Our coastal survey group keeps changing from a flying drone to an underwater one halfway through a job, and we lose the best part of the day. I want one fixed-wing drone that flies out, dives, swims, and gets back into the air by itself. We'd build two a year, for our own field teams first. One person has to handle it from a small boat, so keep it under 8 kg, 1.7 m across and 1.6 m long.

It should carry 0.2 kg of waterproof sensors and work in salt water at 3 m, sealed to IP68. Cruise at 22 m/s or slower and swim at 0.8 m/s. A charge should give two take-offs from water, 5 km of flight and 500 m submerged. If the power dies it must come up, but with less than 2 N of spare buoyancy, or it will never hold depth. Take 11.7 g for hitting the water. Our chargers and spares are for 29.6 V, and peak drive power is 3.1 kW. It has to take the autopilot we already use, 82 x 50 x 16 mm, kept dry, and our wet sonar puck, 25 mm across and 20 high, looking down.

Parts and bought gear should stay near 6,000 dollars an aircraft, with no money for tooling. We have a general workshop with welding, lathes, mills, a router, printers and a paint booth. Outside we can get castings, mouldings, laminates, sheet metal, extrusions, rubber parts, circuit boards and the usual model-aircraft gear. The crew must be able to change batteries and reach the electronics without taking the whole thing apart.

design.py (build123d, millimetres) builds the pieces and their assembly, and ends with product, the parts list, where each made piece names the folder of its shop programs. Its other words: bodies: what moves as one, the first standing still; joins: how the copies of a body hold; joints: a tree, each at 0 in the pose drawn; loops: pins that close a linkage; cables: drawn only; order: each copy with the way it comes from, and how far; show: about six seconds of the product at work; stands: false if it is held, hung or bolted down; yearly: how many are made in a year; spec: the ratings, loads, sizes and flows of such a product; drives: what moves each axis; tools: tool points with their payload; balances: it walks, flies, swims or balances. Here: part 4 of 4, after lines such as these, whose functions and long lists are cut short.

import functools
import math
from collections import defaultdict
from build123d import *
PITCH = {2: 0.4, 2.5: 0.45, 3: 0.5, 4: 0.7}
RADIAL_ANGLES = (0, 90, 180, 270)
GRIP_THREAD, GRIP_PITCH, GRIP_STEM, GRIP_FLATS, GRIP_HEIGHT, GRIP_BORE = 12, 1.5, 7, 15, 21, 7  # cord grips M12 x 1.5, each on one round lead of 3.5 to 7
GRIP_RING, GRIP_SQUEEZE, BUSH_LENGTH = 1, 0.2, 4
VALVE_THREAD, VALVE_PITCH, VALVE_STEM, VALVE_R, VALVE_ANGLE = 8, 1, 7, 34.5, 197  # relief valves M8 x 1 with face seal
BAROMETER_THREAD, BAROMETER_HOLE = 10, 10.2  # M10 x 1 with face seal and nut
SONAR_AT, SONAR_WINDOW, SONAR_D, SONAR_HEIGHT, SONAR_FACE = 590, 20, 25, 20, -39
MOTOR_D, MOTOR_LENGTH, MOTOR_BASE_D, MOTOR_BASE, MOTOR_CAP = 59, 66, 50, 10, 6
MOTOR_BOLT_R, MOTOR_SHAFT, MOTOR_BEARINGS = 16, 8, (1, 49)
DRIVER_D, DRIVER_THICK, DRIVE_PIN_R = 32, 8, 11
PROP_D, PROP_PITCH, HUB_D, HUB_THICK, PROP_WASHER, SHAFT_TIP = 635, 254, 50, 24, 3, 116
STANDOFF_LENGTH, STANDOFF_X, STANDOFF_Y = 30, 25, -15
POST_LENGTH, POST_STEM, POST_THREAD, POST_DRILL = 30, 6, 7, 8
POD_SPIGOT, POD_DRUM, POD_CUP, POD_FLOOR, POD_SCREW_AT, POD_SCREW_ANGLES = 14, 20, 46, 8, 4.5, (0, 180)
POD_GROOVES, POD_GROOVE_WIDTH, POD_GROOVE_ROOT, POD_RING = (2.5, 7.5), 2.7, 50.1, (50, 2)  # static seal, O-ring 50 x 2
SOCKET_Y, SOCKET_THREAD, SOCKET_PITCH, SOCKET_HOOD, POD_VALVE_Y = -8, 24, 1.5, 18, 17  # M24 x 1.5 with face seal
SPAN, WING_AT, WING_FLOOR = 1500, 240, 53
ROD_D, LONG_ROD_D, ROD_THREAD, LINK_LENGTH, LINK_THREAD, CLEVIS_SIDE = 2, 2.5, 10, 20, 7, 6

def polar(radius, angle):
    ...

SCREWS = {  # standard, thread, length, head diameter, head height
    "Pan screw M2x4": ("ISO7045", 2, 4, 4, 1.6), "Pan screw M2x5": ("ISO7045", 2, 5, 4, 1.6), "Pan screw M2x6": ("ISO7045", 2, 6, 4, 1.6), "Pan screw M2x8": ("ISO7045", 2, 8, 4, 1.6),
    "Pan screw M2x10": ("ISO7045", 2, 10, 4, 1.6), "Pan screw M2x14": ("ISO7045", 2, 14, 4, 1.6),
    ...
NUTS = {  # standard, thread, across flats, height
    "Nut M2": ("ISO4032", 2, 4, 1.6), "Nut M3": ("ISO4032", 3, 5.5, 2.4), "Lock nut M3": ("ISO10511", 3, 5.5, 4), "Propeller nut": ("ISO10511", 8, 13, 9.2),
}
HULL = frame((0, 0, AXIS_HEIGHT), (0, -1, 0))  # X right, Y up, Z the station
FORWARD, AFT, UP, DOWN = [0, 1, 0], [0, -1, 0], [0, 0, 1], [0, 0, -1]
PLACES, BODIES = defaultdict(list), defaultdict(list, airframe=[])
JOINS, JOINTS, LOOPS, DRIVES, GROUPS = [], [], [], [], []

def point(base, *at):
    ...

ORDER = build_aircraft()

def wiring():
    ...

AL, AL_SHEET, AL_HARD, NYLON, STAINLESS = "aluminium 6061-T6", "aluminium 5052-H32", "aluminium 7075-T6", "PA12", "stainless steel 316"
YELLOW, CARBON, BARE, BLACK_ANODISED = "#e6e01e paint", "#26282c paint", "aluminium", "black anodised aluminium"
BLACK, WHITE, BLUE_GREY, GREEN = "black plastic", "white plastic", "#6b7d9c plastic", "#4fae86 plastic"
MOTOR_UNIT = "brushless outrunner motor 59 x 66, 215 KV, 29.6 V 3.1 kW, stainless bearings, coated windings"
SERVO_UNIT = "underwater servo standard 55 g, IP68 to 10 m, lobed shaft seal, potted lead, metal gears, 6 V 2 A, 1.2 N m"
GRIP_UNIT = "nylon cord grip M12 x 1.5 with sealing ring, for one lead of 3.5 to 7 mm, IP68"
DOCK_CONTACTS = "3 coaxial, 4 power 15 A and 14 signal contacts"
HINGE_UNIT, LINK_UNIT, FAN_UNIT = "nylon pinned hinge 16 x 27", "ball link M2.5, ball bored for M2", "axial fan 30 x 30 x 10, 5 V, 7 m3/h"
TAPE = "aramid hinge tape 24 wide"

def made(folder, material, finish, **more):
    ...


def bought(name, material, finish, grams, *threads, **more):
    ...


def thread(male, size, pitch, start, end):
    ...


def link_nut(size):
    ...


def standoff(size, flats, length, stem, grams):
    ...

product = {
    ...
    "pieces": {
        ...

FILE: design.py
        "Aileron cover": made("aileron_cover", "PET", YELLOW),
        "Tailplane frame": made("tailplane_frame", AL_HARD, YELLOW),
        "Tailplane cover": made("tailplane_cover", "PET", YELLOW),
        "Root strip": made("root_strip", AL_HARD, BARE),
        "Elevator frame": made("elevator_frame", AL_HARD, YELLOW),
        "Elevator cover": made("elevator_cover", "PET", YELLOW),
        "Fin frame": made("fin_frame", AL_HARD, YELLOW),
        "Fin cover": made("fin_cover", "PET", YELLOW),
        "Lower fin frame": made("lower_fin_frame", AL_HARD, YELLOW),
        "Lower fin cover": made("lower_fin_cover", "PET", YELLOW),
        "Rudder frame": made("rudder_frame", AL_HARD, YELLOW),
        "Rudder cover": made("rudder_cover", "PET", YELLOW),
        "Motor base": bought(MOTOR_UNIT, "aluminium", BLACK_ANODISED, 65, *[thread(False, 4, PITCH[4], polar(MOTOR_BOLT_R, a), polar(MOTOR_BOLT_R, a) + Vector(0, 0, MOTOR_BASE)) for a in RADIAL_ANGLES]),
        "Motor stator": bought(MOTOR_UNIT, "copper on electrical steel", "copper", 250),
        "Motor bearing": bought(MOTOR_UNIT, "stainless steel", "stainless steel", 12),
        "Motor bell": bought(MOTOR_UNIT, "steel with magnets", "#6a1f78 paint", 160),
        "Motor shaft": bought(MOTOR_UNIT, "stainless steel and aluminium", BLACK_ANODISED, 90, thread(True, MOTOR_SHAFT, 1.25, (0, 0, MOTOR_LENGTH + DRIVER_THICK + HUB_THICK), (0, 0, SHAFT_TIP))),
        "Propeller": bought("wooden two-blade propeller 25 x 10, varnished", "beech", "beech", 140),
        "Propeller washer": bought("propeller washer 32 x 8", "aluminium", BARE, 6),
        "O-ring": {"bought": "ORING 82x2.62", "material": "rubber NBR"},
        "Pod O-ring": {"bought": f"ORING {POD_RING[0]}x{POD_RING[1]}", "material": "rubber NBR"},
        "Cord grip": bought(GRIP_UNIT, "PA6", BLACK, 3.7, thread(True, GRIP_THREAD, GRIP_PITCH, (0, 0, GRIP_RING), (0, 0, -GRIP_STEM))),
        "Grip seal": bought(GRIP_UNIT, "rubber NBR", "black rubber", 0.2),
        "Relief valve": bought("pressure relief valve 0.3 bar with vacuum test port, M8 x 1 with seal", "aluminium", "red anodised aluminium", 3, thread(True, VALVE_THREAD, VALVE_PITCH, (0, 0, 0), (0, 0, -VALVE_STEM))),
        "Grommet": bought("rubber grommet for a 10 mm hole, 10 x 7, 1.5 mm panel", "rubber EPDM", "black rubber", 0.6),
        "Loom grommet": bought("slit rubber grommet for a 15 mm hole, 15 x 7, 1.5 mm panel", "rubber EPDM", "black rubber", 1.2),
        "Lead bush": bought(f"rubber bush {GRIP_THREAD} x {GRIP_BORE} x {BUSH_LENGTH}", "rubber EPDM", "black rubber", 0.3),
        "Barometer nut": bought("bulkhead nut M10 x 1, 16 across flats", "aluminium", "red anodised aluminium", 3.5, thread(False, BAROMETER_THREAD, 1, (0, 0, 0), (0, 0, 9))),
        "Barometer": bought("pressure sensor 30 bar, I2C, M10 x 1 with seal", "aluminium", "red anodised aluminium", 8, thread(True, BAROMETER_THREAD, 1, (0, 0, 0), (0, 0, -14))),
        "Sonar": bought("waterproof sonar transducer 25 x 20, I2C", "ABS", BLACK, 18),
        "GPS antenna": bought("waterproof GPS antenna 54 x 20", "ABS", "#30343a plastic", 30),
        "GPS fastener": bought("self-adhesive hook-and-loop disc 46, both halves", "PA6", BLACK, 1.2),
        "Telemetry antenna": bought("waterproof whip antenna 900 MHz", "ABS", BLACK, 9),
        "Whip antenna": bought("waterproof whip antenna 433 MHz", "ABS", BLACK, 4),
        "Coil antenna": bought("waterproof coil-loaded antenna 433 MHz", "ABS", BLACK, 5),
        "Standoff": standoff(4, 7, STANDOFF_LENGTH, 8, 3.4),
        "Socket post": standoff(3, 5.5, POST_LENGTH, POST_STEM, 2),
        "Sled plug": bought(f"keyed blind-mate drawer plug, {DOCK_CONTACTS}", "PBT", BLACK, 12),
        "Hull socket": bought(f"keyed blind-mate drawer socket, {DOCK_CONTACTS}", "PBT", BLACK, 12),
        "Speed controller": bought("brushless speed controller 130 A, 34 V", "aluminium and FR4", "dark grey plastic", 120),
        "Thermal pad": bought("thermal gap pad 3 mm, foil-faced", "silicone", "light grey rubber", 5),
        "Fan frame": bought(FAN_UNIT, "PBT", BLACK, 5.2),
        "Fan rotor": bought(FAN_UNIT, "PBT", "dark grey plastic", 3.6),
        "Secondary battery": bought("lithium polymer pack 2S 7.4 V 1800 mAh with protection and thermistor", "lithium polymer", "#2a55a5 plastic", 85),
        "Controller tie": bought("cable tie 3.6 x 200, nylon, 180 N", "PA66", WHITE, 0.9, flexible=True),
        "Battery tie": bought("cable tie 3.6 x 140, nylon, 180 N", "PA66", WHITE, 0.6, flexible=True),
        "Main fuse": bought("bolt-down fuse 125 A 58 V in its holder", "ceramic and copper", "red plastic", 22),
        "Servo fuse": bought("blade fuse 7.5 A 58 V in its holder", "PA6 and brass", BLACK, 4),
        "Main power module": bought("power module 34 V 150 A with current sensor", "FR4", "#c9a227 plastic", 20),
        "Secondary power module": bought("power module 5.3 V 3 A", "FR4", BLACK, 8),
        "Multiplexer": bought("RC servo multiplexer, 4 channels", "FR4", "green plastic", 4),
        "Remote switch": bought("RC remote switch 10 A, latching", "FR4", "green plastic", 4),
        "Telemetry radio": bought("telemetry radio 900 MHz", "FR4", "dark grey plastic", 15),
        "GPS receiver": bought("GPS receiver module", "FR4", "#2a55a5 plastic", 9),
        "Servo regulator": bought("step-down regulator 34 V to 6 V, limited to 20 A", "FR4", "#e0605a plastic", 20),
        "Control receiver": bought("control receiver 433 MHz, two antennas", "FR4", BLACK, 12),
        "Autopilot": bought("Pixhawk autopilot with inertial unit", "ABS", BLACK, 38),
        "Magnetometer": bought("magnetometer module, I2C", "FR4", "#2a55a5 plastic", 2),
        "Board spacer": bought("aluminium round spacer M3 x 5, plain, outside 6", "aluminium", BARE, 0.3),
        "Battery pack": bought("lithium polymer pack 4S 14.8 V 3800 mAh 55C with protection, thermistor and balance lead", "lithium polymer", "#2a55a5 plastic", 400),
        "Pod socket": bought("keyed waterproof two-pole panel socket 150 A, M24 x 1.5 with seal", "PA6", GREEN, 16, thread(True, SOCKET_THREAD, SOCKET_PITCH, (0, 0, 0), (0, 0, -POD_FLOOR))),
        "Arming plug": bought("keyed waterproof two-pole plug 150 A, anti-spark", "PA6", GREEN, 18),
        "Balance plug": bought("keyed seven-pole balance plug, five cell taps and thermistor", "PA6", WHITE, 0.6),
        "Loom plug": bought("keyed waterproof five-pole plug 15 A", "PA6", BLACK, 7),
        "Servo plug": bought("keyed waterproof three-pole plug 3 A", "PA6", BLACK, 1.2),
        "Coax plug": bought("waterproof coaxial plug SMA", "brass", "nickel", 2),
        "Loom splitter": bought("potted servo lead splitter, one to five", "epoxy", BLACK, 5),
        "Hose clamp": bought("worm-drive hose clamp 9 wide, 110 to 130", "stainless steel", "stainless steel", 24, flexible=True),
        "Boom": bought("roll-wrapped carbon tube 25 x 23", "carbon fibre", CARBON, 50),
        "Collar sleeve": bought("woven glass tape 12 wide, wrapped in epoxy to 0.3 thick", "FR4", WHITE, 0.5),
        "Spar chord": bought("pultruded carbon bar 3 x 3 x 1500", "carbon fibre", CARBON, 21),
        "Left hinge tape": bought(TAPE, "fabric", "#b9a23a fabric", 3, flexible=True),
        "Right hinge tape": bought(TAPE, "fabric", "#b9a23a fabric", 3, flexible=True),
        "Servo case": bought(SERVO_UNIT, "pa6, glass-filled", "#1f6fc4 plastic", 52),
        "Servo output": bought(SERVO_UNIT, "stainless steel", "stainless steel", 2),
        "Long servo arm": bought(SERVO_UNIT, "pa6, glass-filled", BLACK, 1.5),
        "Short servo arm": bought(SERVO_UNIT, "pa6, glass-filled", BLACK, 1.2),
        "Double servo arm": bought(SERVO_UNIT, "pa6, glass-filled", BLACK, 2.2),
        "Control horn": bought("nylon control horn 22 high", "PA6", WHITE, 1.1),
        "Clevis": bought("nylon clevis M2", "PA6", BLACK, 0.4, link_nut(ROD_D), thread(False, 2, PITCH[2], (0, 0, -1.2), (0, 0, -CLEVIS_SIDE / 2))),
        "Link socket": bought(LINK_UNIT, "PA6", BLACK, 0.4, link_nut(LONG_ROD_D)),
        "Link ball": bought(LINK_UNIT, "stainless steel", "stainless steel", 0.4),
        "Fixed leaf": bought(HINGE_UNIT, "PA6", "#c9c6b8 plastic", 0.4),
        "Moving leaf": bought(HINGE_UNIT, "PA6", "#c9c6b8 plastic", 0.3),
        **{name: {"bought": f"{standard} {'M' * (standard != 'TAPPING')}{size}x{length}", "material": STAINLESS, "finish": "stainless steel"} for name, (standard, size, length, *_) in SCREWS.items()},
        **{name: {"bought": f"{standard} M{size}", "material": STAINLESS, "finish": "stainless steel"} for name, (standard, size, *_) in NUTS.items()},
    },
    "bodies": dict(BODIES),
    "joins": JOINS,
    "joints": JOINTS,
    "loops": LOOPS,
    "drives": DRIVES,
    # 29.6 V, 105 A peak, all in 8 AWG: two 4S packs in series, pod socket, arming plug, 125 A fuse, main power module, 130 A controller, three phase leads to the motor.
    # Each pack has its own balance and thermistor plug under the pod's tail cap.
    # 6 V, 16 A peak: the servo regulator has its own 7.5 A fuse on the main fuse's battery stud, so the controls outlive the motor's fuse.
    # It feeds the receiver and through it the multiplexer; and the bus board, with the wing loom to five servos and the tail loom to three.
    # 5.3 V, 3 A: secondary battery, remote switch, its power module, autopilot; from there telemetry radio, GPS and the I2C bus. It is charged with the sled drawn out.
    # Start: the arming plug wakes the receiver, which then latches the remote switch; the switch stays as it is if the receiver falls silent.
    # On the I2C bus: magnetometer, barometer and sonar. The autopilot's six servo signals cross the bus board, which also feeds the fan.
    # Stop: the multiplexer, which needs no power from the autopilot, hands the throttle to the receiver, which fails to idle.
    # The arming plug cuts every drive: it is pulled aft from the pod's tail, half a metre behind the propeller.
    # Looms, coaxial, servo and signal leads carry their return in the same sheath and are drawn as one core
    "cables": wiring(),
    "order": ORDER,
    "tools": [{"on": "Fuselage tube-1", "at": point(HULL, 0, 0, SONAR_AT), "payload_kg": 0.2}],  # sensors in the wet bay, their mass
    "balances": True,
    "stands": False,  # it has no undercarriage: it floats, flies or is carried
    "show": [
        {"move": {"propeller": 540, "right spoileron": -24.5, "rudder": -28, "left aileron": 17}, "seconds": 1.2, "steady": True},
        {"move": {"propeller": 1080, "left elevator": -35, "right elevator": -35}, "seconds": 1, "steady": True},
        {"move": {"propeller": 1620, "left elevator": 0, "right elevator": 0, "left spoileron": 30, "rudder": -56, "left aileron": 42}, "seconds": 1.2, "steady": True},
        {"move": {"propeller": 2700, "left elevator": 30, "right elevator": 30, "left spoileron": 44, "right spoileron": 19, "rudder": -28, "left aileron": 17}, "seconds": 1.4, "steady": True},
        {"move": {"propeller": 3600, "left elevator": 0, "right elevator": 0, "left spoileron": 0, "right spoileron": 0, "rudder": 0, "left aileron": 0}, "seconds": 1.2, "steady": True},
    ],
    "spec": {
        "size": [SPAN, 1400, None], "grams": 5700, "volts": 29.6, "watts": 3100, "ip": 68,
        "loads": [
            {"on": "Motor mount-1", "newtons": 109, "way": FORWARD},  # static thrust
            {"on": "Battery case-1", "newtons": 105, "way": DOWN},  # water entry at 11.7 g
            {"on": "Tailplane frame-1", "newtons": 21, "way": UP},  # full elevator under water
        ],
    },
}
